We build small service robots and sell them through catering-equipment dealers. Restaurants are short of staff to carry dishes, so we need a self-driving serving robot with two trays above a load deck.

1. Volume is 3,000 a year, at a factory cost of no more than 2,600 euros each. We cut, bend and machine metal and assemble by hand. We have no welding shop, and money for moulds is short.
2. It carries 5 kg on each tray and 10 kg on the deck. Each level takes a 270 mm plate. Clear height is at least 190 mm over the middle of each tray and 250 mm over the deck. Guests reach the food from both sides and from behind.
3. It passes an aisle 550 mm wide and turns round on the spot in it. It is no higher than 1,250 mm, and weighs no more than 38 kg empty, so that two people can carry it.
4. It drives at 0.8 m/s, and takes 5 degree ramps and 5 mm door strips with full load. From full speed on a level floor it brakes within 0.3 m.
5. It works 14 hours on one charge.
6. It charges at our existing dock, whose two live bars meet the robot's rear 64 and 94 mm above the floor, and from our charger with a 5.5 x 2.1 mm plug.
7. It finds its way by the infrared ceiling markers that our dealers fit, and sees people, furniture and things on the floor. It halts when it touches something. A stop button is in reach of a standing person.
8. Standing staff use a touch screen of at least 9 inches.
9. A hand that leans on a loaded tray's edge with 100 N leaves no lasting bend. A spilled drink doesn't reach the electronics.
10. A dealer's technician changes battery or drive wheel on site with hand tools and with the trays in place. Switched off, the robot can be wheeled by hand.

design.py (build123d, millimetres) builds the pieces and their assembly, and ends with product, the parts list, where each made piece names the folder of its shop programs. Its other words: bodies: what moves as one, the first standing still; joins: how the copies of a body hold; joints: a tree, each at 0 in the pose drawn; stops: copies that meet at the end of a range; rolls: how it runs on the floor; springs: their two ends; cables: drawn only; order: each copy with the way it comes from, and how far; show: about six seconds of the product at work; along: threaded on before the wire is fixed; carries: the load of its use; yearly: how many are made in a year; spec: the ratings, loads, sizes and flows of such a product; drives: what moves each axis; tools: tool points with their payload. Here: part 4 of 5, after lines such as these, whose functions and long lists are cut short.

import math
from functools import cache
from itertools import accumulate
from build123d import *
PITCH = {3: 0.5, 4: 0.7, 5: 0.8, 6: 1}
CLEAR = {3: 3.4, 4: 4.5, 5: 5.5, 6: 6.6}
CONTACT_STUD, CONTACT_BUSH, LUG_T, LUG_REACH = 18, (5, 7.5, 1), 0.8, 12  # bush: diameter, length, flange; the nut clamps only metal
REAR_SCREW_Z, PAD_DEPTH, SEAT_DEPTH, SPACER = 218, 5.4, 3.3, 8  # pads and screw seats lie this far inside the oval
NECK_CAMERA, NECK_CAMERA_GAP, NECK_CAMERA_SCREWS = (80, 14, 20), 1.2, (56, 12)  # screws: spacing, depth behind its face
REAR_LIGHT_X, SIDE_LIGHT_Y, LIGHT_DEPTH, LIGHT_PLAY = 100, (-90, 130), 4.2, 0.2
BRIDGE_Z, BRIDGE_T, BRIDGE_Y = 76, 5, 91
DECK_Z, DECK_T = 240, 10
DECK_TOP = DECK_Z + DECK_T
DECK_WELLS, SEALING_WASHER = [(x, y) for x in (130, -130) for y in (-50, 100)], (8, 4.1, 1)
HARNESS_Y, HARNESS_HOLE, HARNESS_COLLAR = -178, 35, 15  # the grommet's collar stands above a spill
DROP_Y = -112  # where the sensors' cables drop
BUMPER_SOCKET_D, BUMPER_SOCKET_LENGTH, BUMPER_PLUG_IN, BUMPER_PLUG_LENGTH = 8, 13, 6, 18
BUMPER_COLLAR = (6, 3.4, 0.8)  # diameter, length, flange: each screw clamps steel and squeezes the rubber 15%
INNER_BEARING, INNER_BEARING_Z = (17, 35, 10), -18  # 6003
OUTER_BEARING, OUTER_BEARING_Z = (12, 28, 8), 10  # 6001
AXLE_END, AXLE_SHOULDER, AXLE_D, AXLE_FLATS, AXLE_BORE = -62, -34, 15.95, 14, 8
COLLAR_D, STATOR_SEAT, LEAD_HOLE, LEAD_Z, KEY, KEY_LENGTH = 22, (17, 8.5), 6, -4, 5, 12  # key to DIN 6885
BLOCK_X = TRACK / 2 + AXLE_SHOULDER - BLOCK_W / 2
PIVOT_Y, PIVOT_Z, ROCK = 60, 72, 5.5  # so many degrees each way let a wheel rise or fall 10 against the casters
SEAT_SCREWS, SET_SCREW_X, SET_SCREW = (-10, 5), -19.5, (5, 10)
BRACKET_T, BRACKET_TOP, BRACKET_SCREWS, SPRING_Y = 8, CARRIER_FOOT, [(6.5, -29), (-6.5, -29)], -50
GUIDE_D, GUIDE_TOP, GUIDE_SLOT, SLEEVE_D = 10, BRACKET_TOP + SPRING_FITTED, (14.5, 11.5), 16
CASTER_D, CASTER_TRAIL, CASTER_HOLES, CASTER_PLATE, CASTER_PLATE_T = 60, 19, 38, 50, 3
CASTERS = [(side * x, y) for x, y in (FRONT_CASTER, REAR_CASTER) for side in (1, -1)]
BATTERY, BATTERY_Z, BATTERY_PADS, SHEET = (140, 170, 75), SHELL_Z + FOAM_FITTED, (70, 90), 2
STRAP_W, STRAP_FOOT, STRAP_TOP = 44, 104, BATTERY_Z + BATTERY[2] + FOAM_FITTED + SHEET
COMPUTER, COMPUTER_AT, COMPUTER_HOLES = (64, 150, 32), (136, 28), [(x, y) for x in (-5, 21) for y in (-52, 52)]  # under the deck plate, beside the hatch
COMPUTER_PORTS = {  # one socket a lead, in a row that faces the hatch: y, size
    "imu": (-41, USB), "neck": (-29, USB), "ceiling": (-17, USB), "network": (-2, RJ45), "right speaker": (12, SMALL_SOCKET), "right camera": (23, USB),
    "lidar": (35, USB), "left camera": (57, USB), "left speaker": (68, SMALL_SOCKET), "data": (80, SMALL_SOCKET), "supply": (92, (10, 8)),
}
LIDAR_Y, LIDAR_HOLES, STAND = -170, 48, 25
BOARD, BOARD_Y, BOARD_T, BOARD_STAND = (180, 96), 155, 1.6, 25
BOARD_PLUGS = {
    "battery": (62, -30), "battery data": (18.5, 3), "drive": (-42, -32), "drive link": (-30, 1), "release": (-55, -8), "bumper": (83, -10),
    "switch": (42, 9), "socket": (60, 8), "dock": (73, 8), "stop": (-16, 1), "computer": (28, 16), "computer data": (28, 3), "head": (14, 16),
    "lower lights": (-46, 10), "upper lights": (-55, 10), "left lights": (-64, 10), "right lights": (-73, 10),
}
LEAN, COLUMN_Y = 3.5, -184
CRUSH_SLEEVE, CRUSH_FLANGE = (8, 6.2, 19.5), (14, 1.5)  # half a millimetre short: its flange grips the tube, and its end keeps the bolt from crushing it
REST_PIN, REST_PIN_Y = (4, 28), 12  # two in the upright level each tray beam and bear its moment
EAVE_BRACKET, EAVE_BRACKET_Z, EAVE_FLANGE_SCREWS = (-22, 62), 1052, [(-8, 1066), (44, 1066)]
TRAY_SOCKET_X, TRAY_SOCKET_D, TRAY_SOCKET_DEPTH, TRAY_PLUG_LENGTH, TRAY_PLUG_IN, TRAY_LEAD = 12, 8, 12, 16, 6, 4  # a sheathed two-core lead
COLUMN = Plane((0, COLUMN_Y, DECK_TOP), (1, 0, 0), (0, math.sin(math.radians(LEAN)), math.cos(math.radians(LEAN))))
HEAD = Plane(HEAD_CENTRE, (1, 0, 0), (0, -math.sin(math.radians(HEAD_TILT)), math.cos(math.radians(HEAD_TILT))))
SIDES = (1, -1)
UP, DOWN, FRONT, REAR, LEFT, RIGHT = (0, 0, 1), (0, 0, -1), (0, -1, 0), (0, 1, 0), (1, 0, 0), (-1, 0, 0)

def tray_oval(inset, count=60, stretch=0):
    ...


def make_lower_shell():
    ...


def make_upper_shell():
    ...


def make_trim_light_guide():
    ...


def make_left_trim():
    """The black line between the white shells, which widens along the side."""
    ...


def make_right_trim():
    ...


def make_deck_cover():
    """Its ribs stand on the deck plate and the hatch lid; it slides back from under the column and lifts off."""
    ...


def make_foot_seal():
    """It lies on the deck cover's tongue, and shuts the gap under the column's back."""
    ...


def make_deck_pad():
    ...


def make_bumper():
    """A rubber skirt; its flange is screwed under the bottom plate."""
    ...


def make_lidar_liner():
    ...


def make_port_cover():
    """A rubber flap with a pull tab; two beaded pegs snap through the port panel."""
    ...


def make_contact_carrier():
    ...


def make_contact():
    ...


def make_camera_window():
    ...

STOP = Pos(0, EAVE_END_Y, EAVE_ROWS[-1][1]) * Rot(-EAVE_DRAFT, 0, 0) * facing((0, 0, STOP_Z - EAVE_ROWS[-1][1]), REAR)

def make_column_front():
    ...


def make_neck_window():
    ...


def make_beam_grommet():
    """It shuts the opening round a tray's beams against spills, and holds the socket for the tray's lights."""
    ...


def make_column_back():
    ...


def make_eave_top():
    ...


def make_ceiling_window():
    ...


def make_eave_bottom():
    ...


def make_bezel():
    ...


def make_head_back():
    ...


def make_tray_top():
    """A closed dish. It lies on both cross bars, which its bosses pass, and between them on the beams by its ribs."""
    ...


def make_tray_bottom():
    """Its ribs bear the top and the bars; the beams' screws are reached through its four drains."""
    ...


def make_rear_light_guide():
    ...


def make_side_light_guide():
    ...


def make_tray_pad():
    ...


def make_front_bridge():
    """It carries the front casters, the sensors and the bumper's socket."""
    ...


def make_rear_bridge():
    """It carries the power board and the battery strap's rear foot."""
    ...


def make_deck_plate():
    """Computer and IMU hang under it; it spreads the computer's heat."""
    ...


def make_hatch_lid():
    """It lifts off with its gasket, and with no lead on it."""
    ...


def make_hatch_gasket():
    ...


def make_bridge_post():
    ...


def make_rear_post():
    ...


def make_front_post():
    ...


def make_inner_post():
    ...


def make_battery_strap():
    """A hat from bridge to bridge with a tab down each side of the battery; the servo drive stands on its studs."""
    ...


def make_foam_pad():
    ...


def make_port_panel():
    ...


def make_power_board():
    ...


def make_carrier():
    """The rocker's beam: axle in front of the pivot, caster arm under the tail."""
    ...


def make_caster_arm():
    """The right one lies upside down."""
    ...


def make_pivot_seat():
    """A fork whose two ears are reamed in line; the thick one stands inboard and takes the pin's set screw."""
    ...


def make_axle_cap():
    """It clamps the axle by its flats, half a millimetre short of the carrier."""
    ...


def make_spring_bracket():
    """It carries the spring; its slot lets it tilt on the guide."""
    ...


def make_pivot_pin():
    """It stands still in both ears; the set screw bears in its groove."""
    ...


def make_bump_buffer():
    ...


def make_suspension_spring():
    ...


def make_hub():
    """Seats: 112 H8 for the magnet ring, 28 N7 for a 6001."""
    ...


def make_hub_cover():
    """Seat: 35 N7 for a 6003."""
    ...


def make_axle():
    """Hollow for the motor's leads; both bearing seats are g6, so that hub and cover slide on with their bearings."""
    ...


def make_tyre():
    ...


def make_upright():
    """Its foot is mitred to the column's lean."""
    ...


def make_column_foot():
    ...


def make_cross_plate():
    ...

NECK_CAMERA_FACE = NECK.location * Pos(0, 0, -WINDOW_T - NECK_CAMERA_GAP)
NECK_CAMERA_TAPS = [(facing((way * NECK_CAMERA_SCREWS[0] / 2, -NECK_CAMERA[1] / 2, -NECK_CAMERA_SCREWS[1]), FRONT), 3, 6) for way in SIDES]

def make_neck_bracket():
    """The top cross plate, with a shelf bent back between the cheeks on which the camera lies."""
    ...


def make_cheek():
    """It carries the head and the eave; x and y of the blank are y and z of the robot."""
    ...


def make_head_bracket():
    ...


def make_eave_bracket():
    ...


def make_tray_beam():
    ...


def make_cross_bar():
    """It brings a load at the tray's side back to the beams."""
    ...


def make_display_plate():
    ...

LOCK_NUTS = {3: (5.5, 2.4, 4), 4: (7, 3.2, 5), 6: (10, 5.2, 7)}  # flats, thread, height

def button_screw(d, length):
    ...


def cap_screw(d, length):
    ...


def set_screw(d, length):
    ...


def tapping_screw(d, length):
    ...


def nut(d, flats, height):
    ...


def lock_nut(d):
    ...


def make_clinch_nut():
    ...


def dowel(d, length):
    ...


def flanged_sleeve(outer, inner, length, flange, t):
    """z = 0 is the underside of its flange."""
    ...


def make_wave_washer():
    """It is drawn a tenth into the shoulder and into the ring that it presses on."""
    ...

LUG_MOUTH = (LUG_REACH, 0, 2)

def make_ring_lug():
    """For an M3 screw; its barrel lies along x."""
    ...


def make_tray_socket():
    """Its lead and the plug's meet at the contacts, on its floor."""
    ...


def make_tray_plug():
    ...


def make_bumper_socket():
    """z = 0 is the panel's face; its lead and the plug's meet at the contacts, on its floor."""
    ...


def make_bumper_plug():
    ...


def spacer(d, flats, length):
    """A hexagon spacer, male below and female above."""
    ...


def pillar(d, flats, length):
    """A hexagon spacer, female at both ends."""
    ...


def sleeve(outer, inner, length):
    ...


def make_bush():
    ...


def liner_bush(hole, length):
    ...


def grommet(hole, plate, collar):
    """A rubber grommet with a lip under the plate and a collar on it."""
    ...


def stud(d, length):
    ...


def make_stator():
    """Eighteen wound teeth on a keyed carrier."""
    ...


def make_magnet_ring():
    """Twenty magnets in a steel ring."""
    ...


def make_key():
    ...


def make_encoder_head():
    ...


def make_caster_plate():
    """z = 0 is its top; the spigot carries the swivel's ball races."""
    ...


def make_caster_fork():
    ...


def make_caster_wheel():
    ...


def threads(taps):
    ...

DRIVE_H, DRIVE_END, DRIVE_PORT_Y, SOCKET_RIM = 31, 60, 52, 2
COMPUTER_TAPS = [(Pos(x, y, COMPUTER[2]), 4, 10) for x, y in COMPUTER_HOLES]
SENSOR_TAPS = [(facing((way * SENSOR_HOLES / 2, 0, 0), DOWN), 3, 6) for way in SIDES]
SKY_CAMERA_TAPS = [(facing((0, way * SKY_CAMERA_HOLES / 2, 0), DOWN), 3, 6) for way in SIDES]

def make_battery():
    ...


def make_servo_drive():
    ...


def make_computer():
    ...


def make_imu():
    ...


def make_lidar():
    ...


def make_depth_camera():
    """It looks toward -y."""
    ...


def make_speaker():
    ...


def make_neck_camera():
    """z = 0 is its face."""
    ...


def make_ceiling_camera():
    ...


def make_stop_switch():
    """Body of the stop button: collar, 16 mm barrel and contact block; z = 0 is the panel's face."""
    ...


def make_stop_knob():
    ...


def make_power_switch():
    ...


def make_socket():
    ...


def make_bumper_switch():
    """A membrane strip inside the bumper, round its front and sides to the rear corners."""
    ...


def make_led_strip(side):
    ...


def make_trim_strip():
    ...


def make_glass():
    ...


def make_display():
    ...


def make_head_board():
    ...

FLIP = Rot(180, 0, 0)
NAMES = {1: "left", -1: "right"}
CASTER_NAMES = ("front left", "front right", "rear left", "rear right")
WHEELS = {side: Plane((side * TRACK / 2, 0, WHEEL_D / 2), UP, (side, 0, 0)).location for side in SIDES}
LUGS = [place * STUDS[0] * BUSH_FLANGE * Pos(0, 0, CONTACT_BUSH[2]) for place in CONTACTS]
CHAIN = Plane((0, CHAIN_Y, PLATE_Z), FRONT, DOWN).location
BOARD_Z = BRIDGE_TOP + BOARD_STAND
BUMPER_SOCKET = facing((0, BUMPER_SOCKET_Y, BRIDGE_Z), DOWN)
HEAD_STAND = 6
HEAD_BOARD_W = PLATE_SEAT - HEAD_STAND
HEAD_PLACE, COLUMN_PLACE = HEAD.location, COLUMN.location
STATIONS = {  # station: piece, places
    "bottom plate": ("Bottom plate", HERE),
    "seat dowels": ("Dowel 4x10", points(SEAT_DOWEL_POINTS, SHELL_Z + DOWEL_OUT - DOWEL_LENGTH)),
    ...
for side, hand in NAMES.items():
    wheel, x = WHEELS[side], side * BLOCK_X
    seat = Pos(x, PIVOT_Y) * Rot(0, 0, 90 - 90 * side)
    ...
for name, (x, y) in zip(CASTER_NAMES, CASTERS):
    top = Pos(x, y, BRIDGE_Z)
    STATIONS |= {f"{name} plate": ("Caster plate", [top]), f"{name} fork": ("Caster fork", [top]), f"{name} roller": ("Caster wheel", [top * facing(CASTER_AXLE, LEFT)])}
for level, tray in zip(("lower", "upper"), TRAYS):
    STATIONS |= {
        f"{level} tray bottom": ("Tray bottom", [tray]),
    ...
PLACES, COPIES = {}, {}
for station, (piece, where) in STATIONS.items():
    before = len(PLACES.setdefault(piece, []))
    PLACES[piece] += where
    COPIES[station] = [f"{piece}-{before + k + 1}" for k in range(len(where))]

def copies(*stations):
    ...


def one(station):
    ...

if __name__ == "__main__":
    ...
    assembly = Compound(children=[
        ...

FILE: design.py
        *[place * make_bump_buffer() for place in PLACES["Bump buffer"]],  # Bump buffer
        *[place * make_suspension_spring() for place in PLACES["Suspension spring"]],  # Suspension spring
        *[place * sleeve(22, CLEAR[6], 2) for place in PLACES["Spring washer"]],  # Spring washer
        *[place * make_foam_pad() for place in PLACES["Foam pad"]],  # Foam pad
        *[place * make_battery() for place in PLACES["Battery"]],  # Battery
        *[place * make_battery_strap() for place in PLACES["Battery strap"]],  # Battery strap
        *[place * button_screw(4, 8) for place in PLACES["Screw M4x8"]],  # Screw M4x8
        *[place * stud(4, 12) for place in PLACES["Drive stud"]],  # Drive stud
        *[place * make_servo_drive() for place in PLACES["Servo drive"]],  # Servo drive
        *[place * lock_nut(4) for place in PLACES["Lock nut M4"]],  # Lock nut M4
        *[place * make_bridge_post() for place in PLACES["Bridge post"]],  # Bridge post
        *[place * make_front_bridge() for place in PLACES["Front bridge"]],  # Front bridge
        *[place * make_bumper_socket() for place in PLACES["Bumper socket"]],  # Bumper socket
        *[place * make_bumper_plug() for place in PLACES["Bumper plug"]],  # Bumper plug
        *[place * make_rear_bridge() for place in PLACES["Rear bridge"]],  # Rear bridge
        *[place * button_screw(5, 8) for place in PLACES["Screw M5x8"]],  # Screw M5x8
        *[place * make_inner_post() for place in PLACES["Inner post"]],  # Inner post
        *[place * make_depth_camera() for place in PLACES["Depth camera"]],  # Depth camera
        *[place * make_speaker() for place in PLACES["Speaker"]],  # Speaker
        *[place * button_screw(3, 10) for place in PLACES["Screw M3x10"]],  # Screw M3x10
        *[place * spacer(3, 5.5, BOARD_STAND) for place in PLACES["Spacer M3x25"]],  # Spacer M3x25
        *[place * pillar(3, 5.5, STAND) for place in PLACES["Pillar M3x25"]],  # Pillar M3x25
        *[place * make_lidar() for place in PLACES["Lidar"]],  # Lidar
        *[place * button_screw(3, 8) for place in PLACES["Screw M3x8"]],  # Screw M3x8
        *[place * make_power_board() for place in PLACES["Power board"]],  # Power board
        *[place * button_screw(3, 6) for place in PLACES["Screw M3x6"]],  # Screw M3x6
        *[place * make_rear_post() for place in PLACES["Rear post"]],  # Rear post
        *[place * make_front_post() for place in PLACES["Front post"]],  # Front post
        *[place * spacer(4, 7, SPACER) for place in PLACES["Spacer M4x8"]],  # Spacer M4x8
        *[place * make_clinch_nut() for place in PLACES["Clinch nut"]],  # Clinch nut
        *[place * make_lidar_liner() for place in PLACES["Lidar liner"]],  # Lidar liner
        *[place * button_screw(4, 10) for place in PLACES["Screw M4x10"]],  # Screw M4x10
        *[place * make_deck_plate() for place in PLACES["Deck plate"]],  # Deck plate
        *[place * grommet(HARNESS_HOLE, DECK_T, HARNESS_COLLAR) for place in PLACES["Harness grommet"]],  # Harness grommet
        *[place * make_hatch_lid() for place in PLACES["Hatch lid"]],  # Hatch lid
        *[place * make_hatch_gasket() for place in PLACES["Hatch gasket"]],  # Hatch gasket
        *[place * button_screw(4, 12) for place in PLACES["Screw M4x12"]],  # Screw M4x12
        *[place * make_computer() for place in PLACES["Navigation computer"]],  # Navigation computer
        *[place * make_imu() for place in PLACES["IMU"]],  # IMU
        *[place * make_port_panel() for place in PLACES["Port panel"]],  # Port panel
        *[place * make_power_switch() for place in PLACES["Power switch"]],  # Power switch
        *[place * make_power_switch() for place in PLACES["Release switch"]],  # Release switch
        *[place * make_socket() for place in PLACES["Charging socket"]],  # Charging socket
        *[place * nut(8, 13, 4) for place in PLACES["Socket nut"]],  # Socket nut
        *[place * button_screw(6, 20) for place in PLACES["Screw M6x20"]],  # Screw M6x20
        *[place * make_lower_shell() for place in PLACES["Lower shell"]],  # Lower shell
        *[place * make_camera_window() for place in PLACES["Camera window"]],  # Camera window
        *[place * make_contact_carrier() for place in PLACES["Contact carrier"]],  # Contact carrier
        *[place * make_contact() for place in PLACES["Contact"]],  # Contact
        *[place * stud(3, CONTACT_STUD) for place in PLACES["Contact stud"]],  # Contact stud
        *[place * flanged_sleeve(CONTACT_BUSH[0], 3.2, CONTACT_BUSH[1], 8, CONTACT_BUSH[2]) for place in PLACES["Contact bush"]],  # Contact bush
        *[place * make_ring_lug() for place in PLACES["Ring lug"]],  # Ring lug
        *[place * lock_nut(3) for place in PLACES["Lock nut M3"]],  # Lock nut M3
        *[place * make_left_trim() for place in PLACES["Left trim"]],  # Left trim
        *[place * make_right_trim() for place in PLACES["Right trim"]],  # Right trim
        *[place * make_trim_light_guide() for place in PLACES["Trim light guide"]],  # Trim light guide
        *[place * make_trim_strip() for place in PLACES["Trim LED strip"]],  # Trim LED strip
        *[place * make_upper_shell() for place in PLACES["Upper shell"]],  # Upper shell
        *[place * make_port_cover() for place in PLACES["Port cover"]],  # Port cover
        *[place * make_bumper() for place in PLACES["Bumper"]],  # Bumper
        *[place * make_bumper_switch() for place in PLACES["Bumper switch"]],  # Bumper switch
        *[place * flanged_sleeve(BUMPER_COLLAR[0], 4.3, BUMPER_COLLAR[1], 12, BUMPER_COLLAR[2]) for place in PLACES["Bumper collar"]],  # Bumper collar
        *[place * make_deck_cover() for place in PLACES["Deck cover"]],  # Deck cover
        *[place * make_foot_seal() for place in PLACES["Foot seal"]],  # Foot seal
        *[place * sleeve(*SEALING_WASHER) for place in PLACES["Sealing washer"]],  # Sealing washer
        *[place * make_deck_pad() for place in PLACES["Deck pad"]],  # Deck pad
        *[place * make_column_foot() for place in PLACES["Column foot"]],  # Column foot
        *[place * button_screw(6, 12) for place in PLACES["Screw M6x12"]],  # Screw M6x12
        *[place * make_upright() for place in PLACES["Upright"]],  # Upright
        *[place * flanged_sleeve(*CRUSH_SLEEVE, *CRUSH_FLANGE) for place in PLACES["Crush sleeve"]],  # Crush sleeve
        *[place * dowel(*REST_PIN) for place in PLACES["Dowel 4x28"]],  # Dowel 4x28
        *[place * button_screw(6, 35) for place in PLACES["Screw M6x35"]],  # Screw M6x35
        *[place * lock_nut(6) for place in PLACES["Lock nut M6"]],  # Lock nut M6
        *[place * make_cross_plate() for place in PLACES["Cross plate"]],  # Cross plate
        *[place * make_neck_bracket() for place in PLACES["Neck bracket"]],  # Neck bracket
        *[place * make_neck_camera() for place in PLACES["Neck camera"]],  # Neck camera
        *[place * make_cheek() for place in PLACES["Cheek"]],  # Cheek
        *[place * make_head_bracket() for place in PLACES["Head bracket"]],  # Head bracket
        *[place * make_eave_bracket() for place in PLACES["Eave bracket"]],  # Eave bracket
        *[place * make_ceiling_camera() for place in PLACES["Ceiling camera"]],  # Ceiling camera
        *[place * make_tray_beam() for place in PLACES["Tray beam"]],  # Tray beam
        *[place * make_column_front() for place in PLACES["Column front"]],  # Column front
        *[place * make_neck_window() for place in PLACES["Neck window"]],  # Neck window
        *[place * tapping_screw(3.5, 13) for place in PLACES["Tapping screw 3.5x13"]],  # Tapping screw 3.5x13
        *[place * make_column_back() for place in PLACES["Column back"]],  # Column back
        *[place * make_beam_grommet() for place in PLACES["Beam grommet"]],  # Beam grommet
        *[place * make_tray_socket() for place in PLACES["Tray socket"]],  # Tray socket
        *[place * make_tray_plug() for place in PLACES["Tray plug"]],  # Tray plug
        *[place * make_eave_top() for place in PLACES["Eave top"]],  # Eave top
        *[place * make_ceiling_window() for place in PLACES["Ceiling window"]],  # Ceiling window
        *[place * make_eave_bottom() for place in PLACES["Eave bottom"]],  # Eave bottom
        *[place * make_stop_switch() for place in PLACES["Stop switch"]],  # Stop switch
        *[place * make_stop_knob() for place in PLACES["Stop knob"]],  # Stop knob
        *[place * sleeve(19, 16, 4) for place in PLACES["Stop nut"]],  # Stop nut
        *[place * make_head_back() for place in PLACES["Head back"]],  # Head back
        *[place * make_bezel() for place in PLACES["Bezel"]],  # Bezel
        *[place * make_glass() for place in PLACES["Cover glass"]],  # Cover glass
        *[place * make_display() for place in PLACES["Display"]],  # Display
        *[place * make_display_plate() for place in PLACES["Display plate"]],  # Display plate
        *[place * sleeve(4.2, 3, HEAD_STAND) for place in PLACES["Standoff"]],  # Standoff
        *[place * tapping_screw(2.9, 9.5) for place in PLACES["Tapping screw 2.9x9.5"]],  # Tapping screw 2.9x9.5
        *[place * make_head_board() for place in PLACES["Head board"]],  # Head board
        *[place * make_axle() for place in PLACES["Axle"]],  # Axle
        *[place * liner_bush(AXLE_BORE, 6) for place in PLACES["Axle grommet"]],  # Axle grommet
        *[place * liner_bush(LEAD_HOLE, (COLLAR_D - AXLE_BORE) / 2) for place in PLACES["Lead grommet"]],  # Lead grommet
        *[place * make_key() for place in PLACES["Key"]],  # Key
        *[place * make_stator() for place in PLACES["Stator"]],  # Stator
        *[place * make_encoder_head() for place in PLACES["Encoder head"]],  # Encoder head
        *[place * sleeve(22.8, INNER_BEARING[0], INNER_BEARING[2]) for place in PLACES["Bearing 6003 inner ring"]],  # Bearing 6003 inner ring
        *[place * sleeve(INNER_BEARING[1], 23, INNER_BEARING[2]) for place in PLACES["Bearing 6003 outer ring"]],  # Bearing 6003 outer ring
        *[place * make_wave_washer() for place in PLACES["Wave washer"]],  # Wave washer
        *[place * sleeve(17.1, OUTER_BEARING[0], OUTER_BEARING[2]) for place in PLACES["Bearing 6001 inner ring"]],  # Bearing 6001 inner ring
        *[place * sleeve(OUTER_BEARING[1], 17.3, OUTER_BEARING[2]) for place in PLACES["Bearing 6001 outer ring"]],  # Bearing 6001 outer ring
        *[place * make_hub() for place in PLACES["Hub"]],  # Hub
        *[place * make_magnet_ring() for place in PLACES["Magnet ring"]],  # Magnet ring
        *[place * make_hub_cover() for place in PLACES["Hub cover"]],  # Hub cover
        *[place * sleeve(58, 46, 4) for place in PLACES["Encoder ring"]],  # Encoder ring
        *[place * make_tyre() for place in PLACES["Tyre"]],  # Tyre
        *[place * make_pivot_seat() for place in PLACES["Pivot seat"]],  # Pivot seat
        *[place * make_carrier() for place in PLACES["Carrier"]],  # Carrier
        *[place * make_bush() for place in PLACES["Bush"]],  # Bush
        *[place * make_spring_bracket() for place in PLACES["Spring bracket"]],  # Spring bracket
        *[place * cap_screw(5, 16) for place in PLACES["Cap screw M5x16"]],  # Cap screw M5x16
        *[place * make_axle_cap() for place in PLACES["Axle cap"]],  # Axle cap
        *[place * cap_screw(6, 20) for place in PLACES["Cap screw M6x20"]],  # Cap screw M6x20
        *[place * make_pivot_pin() for place in PLACES["Pivot pin"]],  # Pivot pin
        *[place * set_screw(*SET_SCREW) for place in PLACES["Set screw M5x10"]],  # Set screw M5x10
        *[place * make_caster_arm() for place in PLACES["Caster arm"]],  # Caster arm
        *[place * make_caster_plate() for place in PLACES["Caster plate"]],  # Caster plate
        *[place * make_caster_fork() for place in PLACES["Caster fork"]],  # Caster fork
        *[place * make_caster_wheel() for place in PLACES["Caster wheel"]],  # Caster wheel
        *[place * make_tray_bottom() for place in PLACES["Tray bottom"]],  # Tray bottom
        *[place * make_rear_light_guide() for place in PLACES["Rear light guide"]],  # Rear light guide
        *[place * make_side_light_guide() for place in PLACES["Side light guide"]],  # Side light guide
        *[place * make_led_strip(0) for place in PLACES["Rear LED strip"]],  # Rear LED strip
        *[place * make_led_strip(1) for place in PLACES["Side LED strip"]],  # Side LED strip
        *[place * make_tray_top() for place in PLACES["Tray top"]],  # Tray top
        *[place * make_cross_bar() for place in PLACES["Cross bar"]],  # Cross bar
        *[place * button_screw(4, 20) for place in PLACES["Screw M4x20"]],  # Screw M4x20
        *[place * button_screw(4, 16) for place in PLACES["Screw M4x16"]],  # Screw M4x16
        *[place * make_tray_pad() for place in PLACES["Tray pad"]],  # Tray pad
    ])


# ======== The product


def made(name, material, finish, **more):
    return name, {"folder": name.lower().replace(" ", "_"), "material": material, "finish": finish, **more}


def unit(name, bought, finish, grams, material="ABS", **more):
    return name, {"bought": bought, "finish": finish, "material": material, "grams": grams, **more}


def standard(name, bought, **more):
    return name, {"bought": bought, **more}


def spacer_threads(d, length):
    return [{"male": True, "d": d, "pitch": PITCH[d], "from": (0, 0, 0), "to": (0, 0, -6)}, *threads([(Pos(0, 0, length), d, 7)])]


WHITE, BLACK, GLOW, DARK = "white plastic", "#1c1c1e plastic", "#50dcff plastic", "#101012 plastic"
STEEL, ALUMINIUM, TURNING = "mild steel S235", "aluminium 6061-T6", "free-cutting steel 11SMnPb30"
MOTOR = "frameless outrunner motor 112 x 24, 24 V 150 W, 5 N m, 20 poles"
ENCODER = "magnetic ring encoder, 1024 lines, 5 V"
CASTER = "plate swivel caster 60 mm, polyurethane, double ball race, 40 kg"
STOP_BUTTON = "emergency stop button 16 mm, latching, normally closed, 30 V 3 A"

PIECES = dict([
    *(made(name, "ABS", WHITE) for name in ("Lower shell", "Upper shell", "Column front", "Eave top", "Head back", "Bezel", "Tray bottom")),
    *(made(name, "ABS", BLACK) for name in ("Left trim", "Right trim", "Deck cover", "Lidar liner", "Contact carrier", "Column back", "Eave bottom", "Tray top")),
    *(made(name, "PC", GLOW) for name in ("Rear light guide", "Side light guide")),
    made("Trim light guide", "PC", "#46788c plastic"),
    *(made(name, "PC", DARK) for name in ("Camera window", "Neck window", "Ceiling window")),
    *(made(name, "rubber EPDM", "black rubber") for name in ("Bumper", "Port cover", "Beam grommet")),
    *(made(name, "rubber NR", "black rubber") for name in ("Tyre", "Droop buffer")),
    made("Bump buffer", "TPU", "black rubber"),
    *(made(name, "foam", "black rubber") for name in ("Foam pad", "Foot seal")),
    made("Hatch gasket", "rubber NBR", "black rubber"),
    *(made(name, "silicone", "#38383a plastic") for name in ("Deck pad", "Tray pad")),
    *(made(name, STEEL, "black paint") for name in ("Bottom plate", "Front bridge", "Rear bridge")),
    *(made(name, STEEL, "zinc steel") for name in ("Spring bracket", "Axle cap", "Caster arm", "Column foot", "Cheek")),
    *(made(name, "steel DC01", "zinc steel") for name in ("Battery strap", "Port panel", "Cross plate", "Neck bracket", "Head bracket", "Eave bracket")),
    *(made(name, ALUMINIUM, "aluminium") for name in ("Deck plate", "Rear post", "Front post", "Inner post", "Carrier", "Pivot seat", "Tray beam", "Cross bar")),
    *(made(name, TURNING, "zinc steel") for name in ("Bridge post", "Spring guide")),
    *(made(name, "aluminium A380", "aluminium") for name in ("Hub", "Hub cover")),
    made("Pivot pin", "stainless steel 303", "stainless steel"),
    made("Axle", "steel C45", "blackened steel"),
    made("Upright", "aluminium 6063-T6", "aluminium"),
    *(made(name, "aluminium 5052-H32", "aluminium") for name in ("Display plate", "Hatch lid")),
    made("Suspension spring", "spring steel", "blackened steel"),
    made("Contact", "brass C260", "nickel"),
    made("Power board", "FR4", "green plastic"),
    unit("Stator", MOTOR, "copper", 1050, "electrical steel M270-35A"),
    unit("Magnet ring", MOTOR, "steel", 400, STEEL),
    unit("Encoder head", ENCODER, "green plastic", 4),
    unit("Encoder ring", ENCODER, DARK, 9),
    unit("Key", "parallel key DIN 6885 A 5x5x12", "steel", 2.1, "steel C45"),
    unit("Bush", "flanged wrapped bronze bush 8x10x7.5, PTFE-lined, flange 15", "bronze", 2.7, "phosphor bronze"),
    unit("Spring washer", "washer ISO 7094 M6, 22x6.6x2", "zinc steel", 5.4, STEEL),
    unit("Wave washer", "wave washer 16x12.3x0.3, free height 1.5, 60 N at 0.7", "blackened steel", 0.2, "spring steel", flexible=True),
    unit("Crush sleeve", "flanged spacer sleeve 8x6.2x19.5, flange 14", "zinc steel", 4.5, STEEL),
    unit("Contact bush", "flanged brass bush 5x3.2x7.5, flange 8", "brass", 1.1, "brass C360"),
    unit("Ring lug", "crimp ring lug M3, 1.5 mm2, tinned copper", "nickel", 0.6, "brass C260"),
    unit("Sealing washer", "bonded sealing washer M4, 8x4.1x1, steel with a rubber lip", "zinc steel", 0.2, STEEL),
    unit("Tray socket", "sealed two-pole panel socket 8 mm, keyed, 30 V 3 A", DARK, 2, "PA6"),
    unit("Tray plug", "sealed two-pole push-in plug 8 mm, keyed, 30 V 3 A", DARK, 2, "PA6"),
    unit("Bumper collar", "flanged spacer sleeve 6x4.3x3.4, flange 12", "zinc steel", 1, STEEL),
    unit("Bumper socket", "sealed two-pole panel socket M8x1, keyed, 30 V 3 A", DARK, 3, "PA6", threads=[{"male": True, "d": BUMPER_SOCKET_D, "pitch": 1, "from": (0, 0, 0), "to": (0, 0, -BUMPER_SOCKET_LENGTH)}]),
    unit("Bumper plug", "sealed two-pole snap-in plug for an M8 socket, keyed, 30 V 3 A", DARK, 3, "PA6"),
    unit("Harness grommet", "rubber cable grommet with a 15 mm collar, for a 35 mm hole in 10 mm plate", "black rubber", 6, "rubber EPDM"),
    unit("Axle grommet", "nylon cable bush for an 8 mm hole", BLACK, 0.2, "PA6"),
    unit("Lead grommet", "nylon cable bush for a 6 mm hole", BLACK, 0.1, "PA6"),
    unit("Caster plate", CASTER, "zinc steel", 60, STEEL),
    unit("Caster fork", CASTER, "zinc steel", 70, STEEL),
    unit("Caster wheel", CASTER, "#55504a plastic", 75, "TPU"),
    unit("Battery", "lithium-ion battery pack 25.9 V 20.8 Ah, 7S8P, with protection board, thermistor and CAN gauge", "#2060b0 plastic", 3400),
    unit("Servo drive", "two-channel regenerative servo motor driver 24 V, 15 A rated, 30 A peak, CAN, quick-stop and enable inputs", "black paint", 430, ALUMINIUM),
    unit("Navigation computer", "fanless Linux computer 12 V 12 W with CAN, USB, Ethernet, Wi-Fi and audio amplifier", "aluminium", 480, ALUMINIUM, threads=threads(COMPUTER_TAPS)),
    unit("IMU", "six-axis inertial sensor module, USB 5 V", DARK, 8),
    unit("Lidar", "2D lidar sensor 20 m, USB 5 V 2 W", DARK, 150),
    unit("Depth camera", "stereo depth camera 0.1 to 1.5 m, USB 5 V 1.5 W", DARK, 45, threads=threads(SENSOR_TAPS)),
    unit("Neck camera", "slim depth camera, 87 x 58 degrees, USB 5 V 1.5 W", DARK, 28, threads=threads(NECK_CAMERA_TAPS)),
    unit("Ceiling camera", "infrared camera 120 degrees, USB 5 V 1 W", DARK, 25, threads=threads(SKY_CAMERA_TAPS)),
    unit("Speaker", "boxed speaker 4 ohm 3 W", DARK, 45, threads=threads(SENSOR_TAPS)),
    unit("Bumper switch", "membrane strip switch 10 x 1.4, normally open, with an 8k2 end resistor, 24 V 0.1 A", DARK, 22, "PVC", flexible=True),
    unit("Rear LED strip", "LED strip 4 mm, blue, 5 V 0.5 W, 200 long", "white plastic", 2, flexible=True),
    unit("Side LED strip", "LED strip 4 mm, blue, 5 V 0.5 W, 225 long", "white plastic", 2, flexible=True),
    unit("Trim LED strip", "LED strip 4 mm, blue, 5 V 0.25 W, 83 long", "white plastic", 1, flexible=True),
    unit("Cover glass", "toughened touch cover glass 1.5 mm, black, with its controller on a flat tail, I2C 3.3 V", "#141416 plastic", 150, "glass"),
    unit("Display", "LCD display 10.1 inch 1280 x 800, 3.3 V 3 W", DARK, 260, "glass"),
    unit("Head board", "Android computer board 12 V 5 W, 2 GB, 16 GB, Wi-Fi, display and touch sockets", "green plastic", 70, "FR4"),
    unit("Stop switch", STOP_BUTTON, DARK, 10, threads=[{"male": True, "d": 16, "pitch": 1, "from": (0, 0, 0), "to": (0, 0, -10)}]),
    unit("Stop knob", STOP_BUTTON, "#e02828 plastic", 4),
    unit("Stop nut", "ring nut M16x1", DARK, 1, threads=[{"male": False, "d": 16, "pitch": 1, "from": (0, 0, 0), "to": (0, 0, 4)}]),

    unit("Spacer M3x25", "hexagon spacer M3x25, male-female", "brass", 5, "brass C360", threads=spacer_threads(3, BOARD_STAND)),
    unit("Pillar M3x25", "hexagon spacer M3x25, female-female", "brass", 4.7, "brass C360", threads=threads([(Pos(0, 0, STAND), 3, 7), (FLIP, 3, 7)])),
    unit("Spacer M4x8", "hexagon spacer M4x8, male-female", "brass", 3, "brass C360", threads=spacer_threads(4, SPACER)),
    *(standard(f"Bearing {size} {part} ring", f"BEARING {size}") for size in (6003, 6001) for part in ("inner", "outer")),
    *(standard(name, "SWITCH rocker") for name in ("Power switch", "Release switch")),
    standard("Charging socket", "JACK 5.5x2.1"),
    standard("Socket nut", "ISO4035 M8x1"),
    standard("Contact stud", f"STUD M3x{CONTACT_STUD}"),
    standard("Standoff", f"STANDOFF M3x{HEAD_STAND}"),
    standard("Drive stud", "STUD M4x12"),
    standard("Clinch nut", "CLINCH M4"),
    *(standard(f"Lock nut M{d}", f"ISO10511 M{d}") for d in LOCK_NUTS),
    # Metric screws without a lock nut come with a threadlocking patch, which the standard's name can't say
    *(standard(name, f"{kind} {name.split()[-1]}") for name in PLACES for start, kind in (("Screw", "ISO7380"), ("Cap screw", "ISO4762"), ("Set screw", "ISO4026"), ("Dowel", "ISO2338"), ("Tapping screw", "TAPPING")) if name.startswith(start)),
])


def join(how, first, second):
    """Joins the copies of two stations, one to one or in equal shares to each of the second's."""
    others = COPIES[second]
    return [[name, others[k * len(others) // len(COPIES[first])], how] for k, name in enumerate(COPIES[first])]


def put(stations, way=UP, travel=60):
    return [{"put": copies(*([stations] if isinstance(stations, str) else stations)), "from": tuple(way), "travel": travel}]


def along(station, travel=None):
    """Screws and the like: each comes down its own z axis."""
    steps = {}
    for name, place in zip(COPIES[station], STATIONS[station][1]):
        steps.setdefault(tuple(round(v, 6) + 0.0 for v in Plane(place).z_dir), []).append(name)
    size = STATIONS[station][0].rpartition("x")[2]
    return [{"put": names, "from": way, "travel": travel or float(size) + 3} for way, names in steps.items()]


def group(name, steps, way=UP, travel=100):
    return [{"group": name, "steps": steps}, {"put": [f"@{name}"], "from": tuple(way), "travel": travel}]


def first(*stations):
    return [{"put": copies(*stations)}]


def motor_steps(side):
    hand, out, inward = NAMES[side], (side, 0, 0), (-side, 0, 0)
    hub = first(f"{hand} hub") + put([f"{hand} 6001 inner", f"{hand} 6001 outer"], inward) + put(f"{hand} magnets", inward) + put(f"{hand} tyre", out)
    cover = first(f"{hand} cover") + put([f"{hand} 6003 inner", f"{hand} 6003 outer"], out) + put(f"{hand} encoder ring", out)
    stator = first(f"{hand} stator") + put(f"{hand} encoder head", inward)
    return (first(f"{hand} axle") + along(f"{hand} axle grommet", 10) + along(f"{hand} lead grommets", 15) + put(f"{hand} key") + group(f"{hand} stator", stator, out) + put(f"{hand} wave washer", out, 20) + group(f"{hand} hub", hub, out) + group(f"{hand} cover", cover, inward) + along(f"{hand} cover screws"))


def caster_steps(name):
    return put([f"{name} plate", f"{name} fork", f"{name} roller"], DOWN)


def suspension_steps(side):
    hand = NAMES[side]
    arm = first(f"{hand} arm") + put(f"{hand} arm dowels", UP, 15) + caster_steps(f"rear {hand}") + along(f"{hand} caster screws", 85)
    steps = first(f"{hand} carrier") + along(f"{hand} carrier bushes", 15) + put(f"{hand} bracket", DOWN) + along(f"{hand} bracket screws") + group(f"{hand} arm", arm, DOWN, 40) + along(f"{hand} arm screws")
    return steps + put(f"{hand} seat", DOWN, 40) + put(f"{hand} pin", (-side, 0, 0), 50) + along(f"{hand} set screw")


def wheel_steps(side):
    """From below, with the covers on."""
    hand = NAMES[side]
    return group(f"{hand} motor", motor_steps(side), DOWN, 130) + put(f"{hand} cap", DOWN) + along(f"{hand} clamp screws", 60)


def trim_steps(k, hand):
    inward = (-SIDES[k], 0, 0)
    return first(f"{hand} trim") + [{"put": [COPIES[station][k]], "from": inward, "travel": 15} for station in ("trim guides", "trim strips")]


def tray_steps(level):
    return (
        first(f"{level} tray bottom") + put([f"{level} rear guide", f"{level} side guides"]) + put([f"{level} rear strip", f"{level} side strips"])
        + put(f"{level} cross bars") + put(f"{level} tray top") + along(f"{level} tray screws", 30)
    )


GLASS_OUT, COLUMN_OUT = HEAD.z_dir, COLUMN.y_dir
ORDER = (
    first("bottom plate") + put(["seat dowels", "post dowels"], UP, 15) + put("guides") + along("guide screws") + put("droop buffers", UP, 100)
    + group("left suspension", suspension_steps(1), UP, 140) + group("right suspension", suspension_steps(-1), UP, 140) + along("seat screws")
    + put("springs", UP, 80) + put("bump buffers", UP, 80) + put("spring washers", UP, 30) + along("spring screws")
    + put("lower pads", UP, 120) + put("bridge posts", UP, 120) + along("bridge post screws")
    + group("front bridge", first("front bridge") + along("bumper socket", 20) + along("bumper socket nut", 15) + put("inner dowels", UP, 15) + put("inner posts") + along("inner post screws") + put(["cameras", "speakers"]) + along("sensor screws")
            + caster_steps("front left") + caster_steps("front right") + along("front caster screws", 85), UP, 160)
    + put("rear bridge", UP, 60) + along("front bridge screws") + along("rear bridge screws")
    + along("stands", 10) + put("board") + along("board screws")
    + put(["rear posts", "front posts"], UP, 220) + along("post screws") + along("post spacers", 10) + put("liner", UP, 120) + along("liner screws")
    + group("deck", first("deck plate") + along("harness grommet", 15) + group("panel", first("panel") + along("panel nut", 10), DOWN) + along("panel screws")
            + along("switch", 25) + along("release", 25) + along("socket", 20) + along("socket nut", 15) + along("panel spacer", 10)
            + put(["computer", "imu"], DOWN) + along("computer screws") + along("imu screws"), UP, 120) + along("deck screws")
    + group("lidar", first("lidar") + put("pillars", DOWN, 10) + along("lidar screws"), FRONT, 100) + along("pillar screws", 60)
    + group("lower shell", first("lower shell") + put("camera windows", FRONT, 15) + put("contact carriers", REAR, 20)
            + put("contacts", REAR, 20) + put("studs", REAR, 20) + along("contact bushes", 20) + along("lugs", 10) + along("stud nuts", 10)
            + [step for k, hand in enumerate(NAMES.values()) for step in group(f"{hand} trim", trim_steps(k, hand), UP, 100)], DOWN, 190)
    + along("lower shell screws") + put("upper shell", UP, 200) + along("upper shell screws") + put("port cover", REAR, 30)
    + group("bumper", first("bumper") + put("bumper switch"), DOWN, 70) + put("bumper collars", DOWN, 15) + along("bumper screws") + along("bumper plug", 60) + put("chain lug", DOWN, 15) + along("chain screw")
    + wheel_steps(1) + wheel_steps(-1) + put("foot", UP, 100) + along("foot screws")
    + put("uprights", COLUMN.z_dir, 110) + along("rest pins", 30) + along("crush sleeves", 25) + along("foot bolts") + along("foot nuts", 15)
    + along("cross plates", 20) + group("neck", first("neck bracket") + put("neck camera", UP, 20) + along("neck camera screws"), -COLUMN_OUT, 50) + along("cross screws")
    + put("cheeks", COLUMN_OUT, 80) + along("cheek bolts") + along("cheek nuts", 15)
    + group("head bracket", first("head bracket") + along("head bracket nuts", 10), GLASS_OUT, 60)
    + group("eave bracket", first("eave bracket") + along("eave bracket nuts", 10) + put("sky camera") + along("sky camera screws"), UP, 40) + along("bracket screws")
    + put("beams", REAR, 60) + along("beam bolts")
    + group("column front", first("column front") + put("neck window", COLUMN_OUT, 60), -COLUMN_OUT, 120) + along("front screws")
    + put("column back", REAR, 340) + along("back screws") + put("beam grommets", REAR, 310) + along("tray sockets", 20) + along("tray plugs", 15)
    + group("eave top", first("eave top") + put("skylight", UP, 10), UP, 90)
    + group("eave bottom", first("eave bottom") + put(["stop switch", "stop knob"], Plane(STOP).z_dir, 40) + along("stop nut", 30), (0, 1, -0.9), 110) + along("eave screws", 45)
    + put("head back", GLASS_OUT, 40) + along("head back screws")
    + group("face", first("bezel") + put("glass", GLASS_OUT, 10) + put("display", -GLASS_OUT, 30)
            + group("display plate", first("display plate") + put("standoffs", GLASS_OUT, 10) + put("display pads", GLASS_OUT, 10), -GLASS_OUT, 30) + along("display screws") + put("head board", -GLASS_OUT, 20) + along("head board screws"), GLASS_OUT, 40)
    + along("head screws")
    + put("battery", UP, 225) + group("strap", first("strap") + put("drive studs", DOWN, 15) + put("upper pads", DOWN, 30) + put("drive") + along("drive nuts", 15), UP, 180) + along("strap screws", 180)
    + group("lid", first("lid") + put("lid gasket", DOWN, 10), UP, 20) + along("lid screws")
    + [{"group": "deck cover", "steps": first("deck cover") + put("foot seal", UP, 10)}, {"put": ["@deck cover"], "path": [(0, 12, 0), (0, 0, 60), (0, 380, 0)]}]
    + put("sealing washers", UP, 20) + along("deck cover screws")
    + [step for level in ("lower", "upper") for step in group(f"{level} tray", tray_steps(level), REAR, 330) + along(f"{level} beam screws", 40) + put(f"{level} tray pad", UP, 30)]
    + put("deck pad", UP, 30)
)

BODIES, JOINTS, STOPS, SPRINGS, DRIVES = {"frame": []}, [], [], [], []
JOINS = (
    join("press", "droop buffers", "guides") + join("press", "bump buffers", "guides") + join("glue", "lower pads", "bottom plate") + join("glue", "upper pads", "strap") + join("glue", "display pads", "display plate")
    + join("press", "drive studs", "strap") + join("press", "panel nut", "panel") + join("press", "head bracket nuts", "head bracket") + join("press", "eave bracket nuts", "eave bracket")
    + join("glue", "camera windows", "lower shell") + join("glue", "left trim", "lower shell") + join("glue", "right trim", "lower shell") + join("press", "studs", "contacts")
    + join("press", "bumper plug", "bumper socket") + join("snap", "harness grommet", "deck plate") + join("snap", "switch", "panel") + join("snap", "release", "panel") + join("snap", "port cover", "panel") + join("glue", "bumper switch", "bumper") + join("rests", "deck pad", "deck cover")
    + join("glue", "neck window", "column front") + join("glue", "skylight", "eave top") + join("glue", "glass", "bezel") + join("glue", "display", "bezel") + join("press", "standoffs", "display plate")
    + join("press", "seat dowels", "bottom plate") + join("press", "post dowels", "bottom plate") + join("press", "inner dowels", "front bridge") + join("press", "rest pins", "uprights")
    + join("press", "beam grommets", "column back") + join("press", "tray sockets", "beam grommets") + join("press", "tray plugs", "tray sockets") + join("glue", "trim strips", "trim guides")
    + join("glue", "lid gasket", "lid") + join("glue", "foot seal", "deck cover")
    + [[guide, one(f"{hand} trim"), "glue"] for guide, hand in zip(COPIES["trim guides"], NAMES.values())]
)
for level in ("lower", "upper"):
    JOINS += join("glue", f"{level} rear guide", f"{level} tray bottom") + join("glue", f"{level} side guides", f"{level} tray bottom") + join("rests", f"{level} tray pad", f"{level} tray top")
    JOINS += join("glue", f"{level} rear strip", f"{level} rear guide") + join("glue", f"{level} side strips", f"{level} side guides")
for k, (side, hand) in enumerate(NAMES.items()):
    x, mine = side * BLOCK_X, lambda *parts: copies(*(f"{hand} {part}" for part in parts))
    BODIES[f"{hand} carrier"] = copies(f"rear {hand} plate") + mine(
        "carrier", "carrier bushes", "arm", "arm dowels", "arm screws", "caster screws", "bracket", "bracket screws", "cap", "clamp screws",
        "axle", "axle grommet", "lead grommets", "key", "stator", "encoder head", "wave washer", "6003 inner", "6001 inner",
    )
    BODIES[f"{hand} wheel"] = mine("hub", "magnets", "cover", "encoder ring", "cover screws", "tyre", "6003 outer", "6001 outer")
    for how, part, other in (("press", "arm dowels", "arm"), ("press", "carrier bushes", "carrier"), ("press", "6003 outer", "cover"), ("press", "6001 outer", "hub"),
                             ("glue", "axle grommet", "axle"), ("glue", "lead grommets", "axle"), ("press", "stator", "axle"), ("glue", "encoder head", "stator"), ("glue", "encoder ring", "cover"), ("glue", "magnets", "hub"), ("glue", "tyre", "hub")):
        JOINS += join(how, f"{hand} {part}", f"{hand} {other}")
    JOINTS += [
        {"name": f"{hand} suspension", "type": "hinge", "on": "frame", "moves": f"{hand} carrier", "at": (x, PIVOT_Y, PIVOT_Z), "axis": RIGHT, "range": [-ROCK, ROCK], "holds_by": "load"},
        {"name": f"{hand} wheel", "type": "hinge", "on": f"{hand} carrier", "moves": f"{hand} wheel", "at": tuple(WHEELS[side].position), "axis": LEFT},
    ]
    STOPS += [{"joint": f"{hand} suspension", "at": at, "between": [one(f"{hand} bracket"), COPIES[buffers][k]]} for at, buffers in ((ROCK, "bump buffers"), (-ROCK, "droop buffers"))]
    SPRINGS += [{"copy": COPIES["springs"][k], "from": [f"{hand} carrier", (x, SPRING_Y, BRACKET_TOP)], "to": ["frame", (x, SPRING_Y, GUIDE_TOP)]}]
    DRIVES += [{"joint": f"{hand} wheel", "by": mine("stator", "magnets"), "rated": 5, "peak": 9, "speed": 655, "brake": False}]
for name, (x, y) in zip(CASTER_NAMES, CASTERS):
    row, hand = name.split()
    BODIES |= {f"{name} fork": copies(f"{name} fork"), f"{name} roller": copies(f"{name} roller")}
    JOINTS += [
        {"name": f"{name} swivel", "type": "hinge", "on": f"{hand} carrier" if row == "rear" else "frame", "moves": f"{name} fork", "at": (x, y, BRIDGE_Z - 8), "axis": UP},
        {"name": f"{name} roller", "type": "hinge", "on": f"{name} fork", "moves": f"{name} roller", "at": (x, y + CASTER_TRAIL, CASTER_D / 2), "axis": LEFT},
    ]
BODIES["stop knob"] = copies("stop knob")
JOINTS += [{"name": "stop button", "type": "slide", "on": "frame", "moves": "stop knob", "at": tuple(STOP.position), "axis": tuple(-Plane(STOP).z_dir), "range": [0, 3], "holds_by": copies("stop knob", "stop switch")}]
STOPS += [{"joint": "stop button", "at": 3, "between": copies("stop knob", "stop switch")}]

# ======== Cables
# Rails, all from the power board:
#   25.9 V battery (29.4 V full), 20 A fuse; charged at 4 A from the socket or the dock contacts, each behind a diode, through a 6.3 A fuse
#   25.9 V switched rail, 1.8 A, through a 3 A fuse and the power switch: both converters, the relays' coils and the stop button
#   25.9 V drive rail, 13 A peak, through two 30 A relays in series; a third relay charges the drive from the switched rail, through 10 ohm
#   12 V, 3 A: navigation computer (1.6 A with its sensors) and head board (0.7 A with display and touch glass)
#   5 V, 3 A: four switched outlets, for each tray (0.3 A) and each trim (0.05 A), and the board's controller
# Each hub motor: one channel of the servo drive, three 1 mm2 phase wires (11 A peak) and an encoder lead, through its axle. No friction brakes, no fans.
# Stop button, normally closed, and bumper strip, watched by its 8k2 end resistor, lie in one chain on the power board: a touch or a broken lead opens it.
#   By the drive link it makes the drive brake at 1.2 m/s2, which stops 0.8 m/s in 0.67 s and 0.27 m.
#   After 0.9 s a timer, with no software in its way, takes away the drive's enable and drops the relays. The robot restarts only from the screen.
# With no current the second relay lays the drive's supply across 1.8 ohm, which the motors (0.82 N m/A, 1 ohm) feed through its diodes: 40 N, 1.2 m/s2 at most.
#   1.3 s later the brake relay shorts that resistor. The release switch, beside the power switch, opens this circuit, so that the robot can be wheeled by hand.
# One CAN bus joins computer, power board, drive and battery. The board's controller reads stop button, bumper, release switch, both chargers' voltages, the pack's thermistor
#   and the voltage behind each drive relay; it switches the lights, and keeps the drives off while the cord is in, the brake is released or a relay has welded.
# Navigation computer: USB to lidar, IMU, both depth cameras, neck and ceiling camera; two speaker outputs;
#   Ethernet to the head board, which has one flat cable to the display and one to the touch glass.
# Cables of 3 mm and more are sheathed, with two cores or more. One mounting hole of the power board ties the frame, and so the drag chain, to ground.
# The harness keeps out of the shaft over the battery. Each tray's lead has slack, and is plugged in before the tray is pushed home.
# Each cable ends in a keyed plug or a ring lug, and the harness is tied to the cross plates; most plugs and the ties aren't drawn


def cable(d, colour, *way, start_on=("frame", 0)):
    """A cable from end to end round its corners, each bent at a little over three diameters; start_on: the body that carries its first points, and how many."""
    way = [Vector(p) for p in way]
    legs = [(b - a).normalized() for a, b in zip(way, way[1:])]
    marks = [(way[0], legs[0])]
    for corner, before, after in zip(way[1:], legs, legs[1:]):
        cut = 3.1 * d * math.tan(math.radians(before.get_angle(after)) / 2)
        marks += [(corner - before * cut, before), (corner + after * cut, after)]
    body, count = start_on
    through = [[body if k < count else "frame", [round(v, 2) for v in point], [round(v, 4) for v in heading]] for k, (point, heading) in enumerate(marks + [(way[-1], legs[-1])])]
    return {"d": d, "finish": f"{colour} rubber", "through": through}


def plug(name, top, dx=0):
    """From a plug of the power board straight up."""
    x, y = BOARD_PLUGS[name]
    return [(x + dx, BOARD_Y + y, z) for z in (BOARD_Z + 7, top)]


def lane(name, z):
    """A point of the harness between the uprights."""
    x, v = LANES[name]
    return x, COLUMN_Y + v + (z - DECK_TOP) * math.tan(math.radians(LEAN)), z


def from_board(name, x, z):
    """From the power board along the right of the battery's shaft to the column."""
    return [*plug(name, z), (x, 100, z), (x, -150, z), lane(name, z)]


def port(name, x):
    """From a socket of the computer toward the middle."""
    return [(px, COMPUTER_PORTS[name][0], PORT_ROW) for px in (COMPUTER_FACE, x)]


def from_computer(name, x, z):
    """From the computer along the left of the battery's shaft, and down behind the lidar's slot."""
    level = DROP_LEVELS[name]
    return [*port(name, DROP_X), (DROP_X, COMPUTER_PORTS[name][0], level), (DROP_X, DROP_Y, level), (x, DROP_Y, level), (x, DROP_Y, z)]


def up_column(name, x, y):
    return [*port(name, x), (x, y, PORT_ROW), lane(name, PORT_ROW)]


def to_head(name, v, w):
    return [lane(name, 915), *(HEAD.from_local_coords((-4, v, depth)) for depth in (w, HEAD_BOARD_W - 6))]


def on_strip(tray, x, y):
    """The point of a tray's light strips that lies nearest to x and y."""
    px, py = min(tray_oval(LIGHT_DEPTH + 1.6), key=lambda p: math.dist(p, (abs(x), y)))
    return (tray * Pos(math.copysign(px, x), py)).position


LANES = {"neck": (0, -5), "head": (-6, 3), "stop": (5, 3), "network": (-5, 12), "ceiling": (5, 12), "lower lights": (TRAY_SOCKET_X, 6), "upper lights": (TRAY_SOCKET_X, 0)}  # x, y off the uprights' middle
COMPUTER_FACE, PORT_ROW, DROP_X = COMPUTER_AT[0] - COMPUTER[0] / 2 - SOCKET_RIM, DECK_Z - COMPUTER[2] / 2, 80
DROP_LEVELS = {name: 200 - 5 * k for k, name in enumerate(("right speaker", "right camera", "lidar", "left camera", "left speaker"))}
DRIVE_TOP, DRIVE_ROW, EAVE_ROW, BATTERY_TOP = STRAP_TOP + DRIVE_H, STRAP_TOP + 20, EAVE_BRACKET_Z + 9, BATTERY_Z + BATTERY[2]
NECK_PLUG, NECK_BEND = ((COLUMN_PLACE * NECK_CAMERA_FACE * Pos(0, 0, -NECK_CAMERA[2] - out)).position for out in (0, 18))
UPPER_LUG, LOWER_LUG, CHAIN_LUG = [(lug * Pos(*LUG_MOUTH)).position for lug in (*LUGS, CHAIN)]
FLAT_CABLE_W, BUMPER_CONTACTS = HEAD_BOARD_W - 2.6, (BUMPER_SOCKET * Pos(0, 0, -BUMPER_PLUG_IN)).position
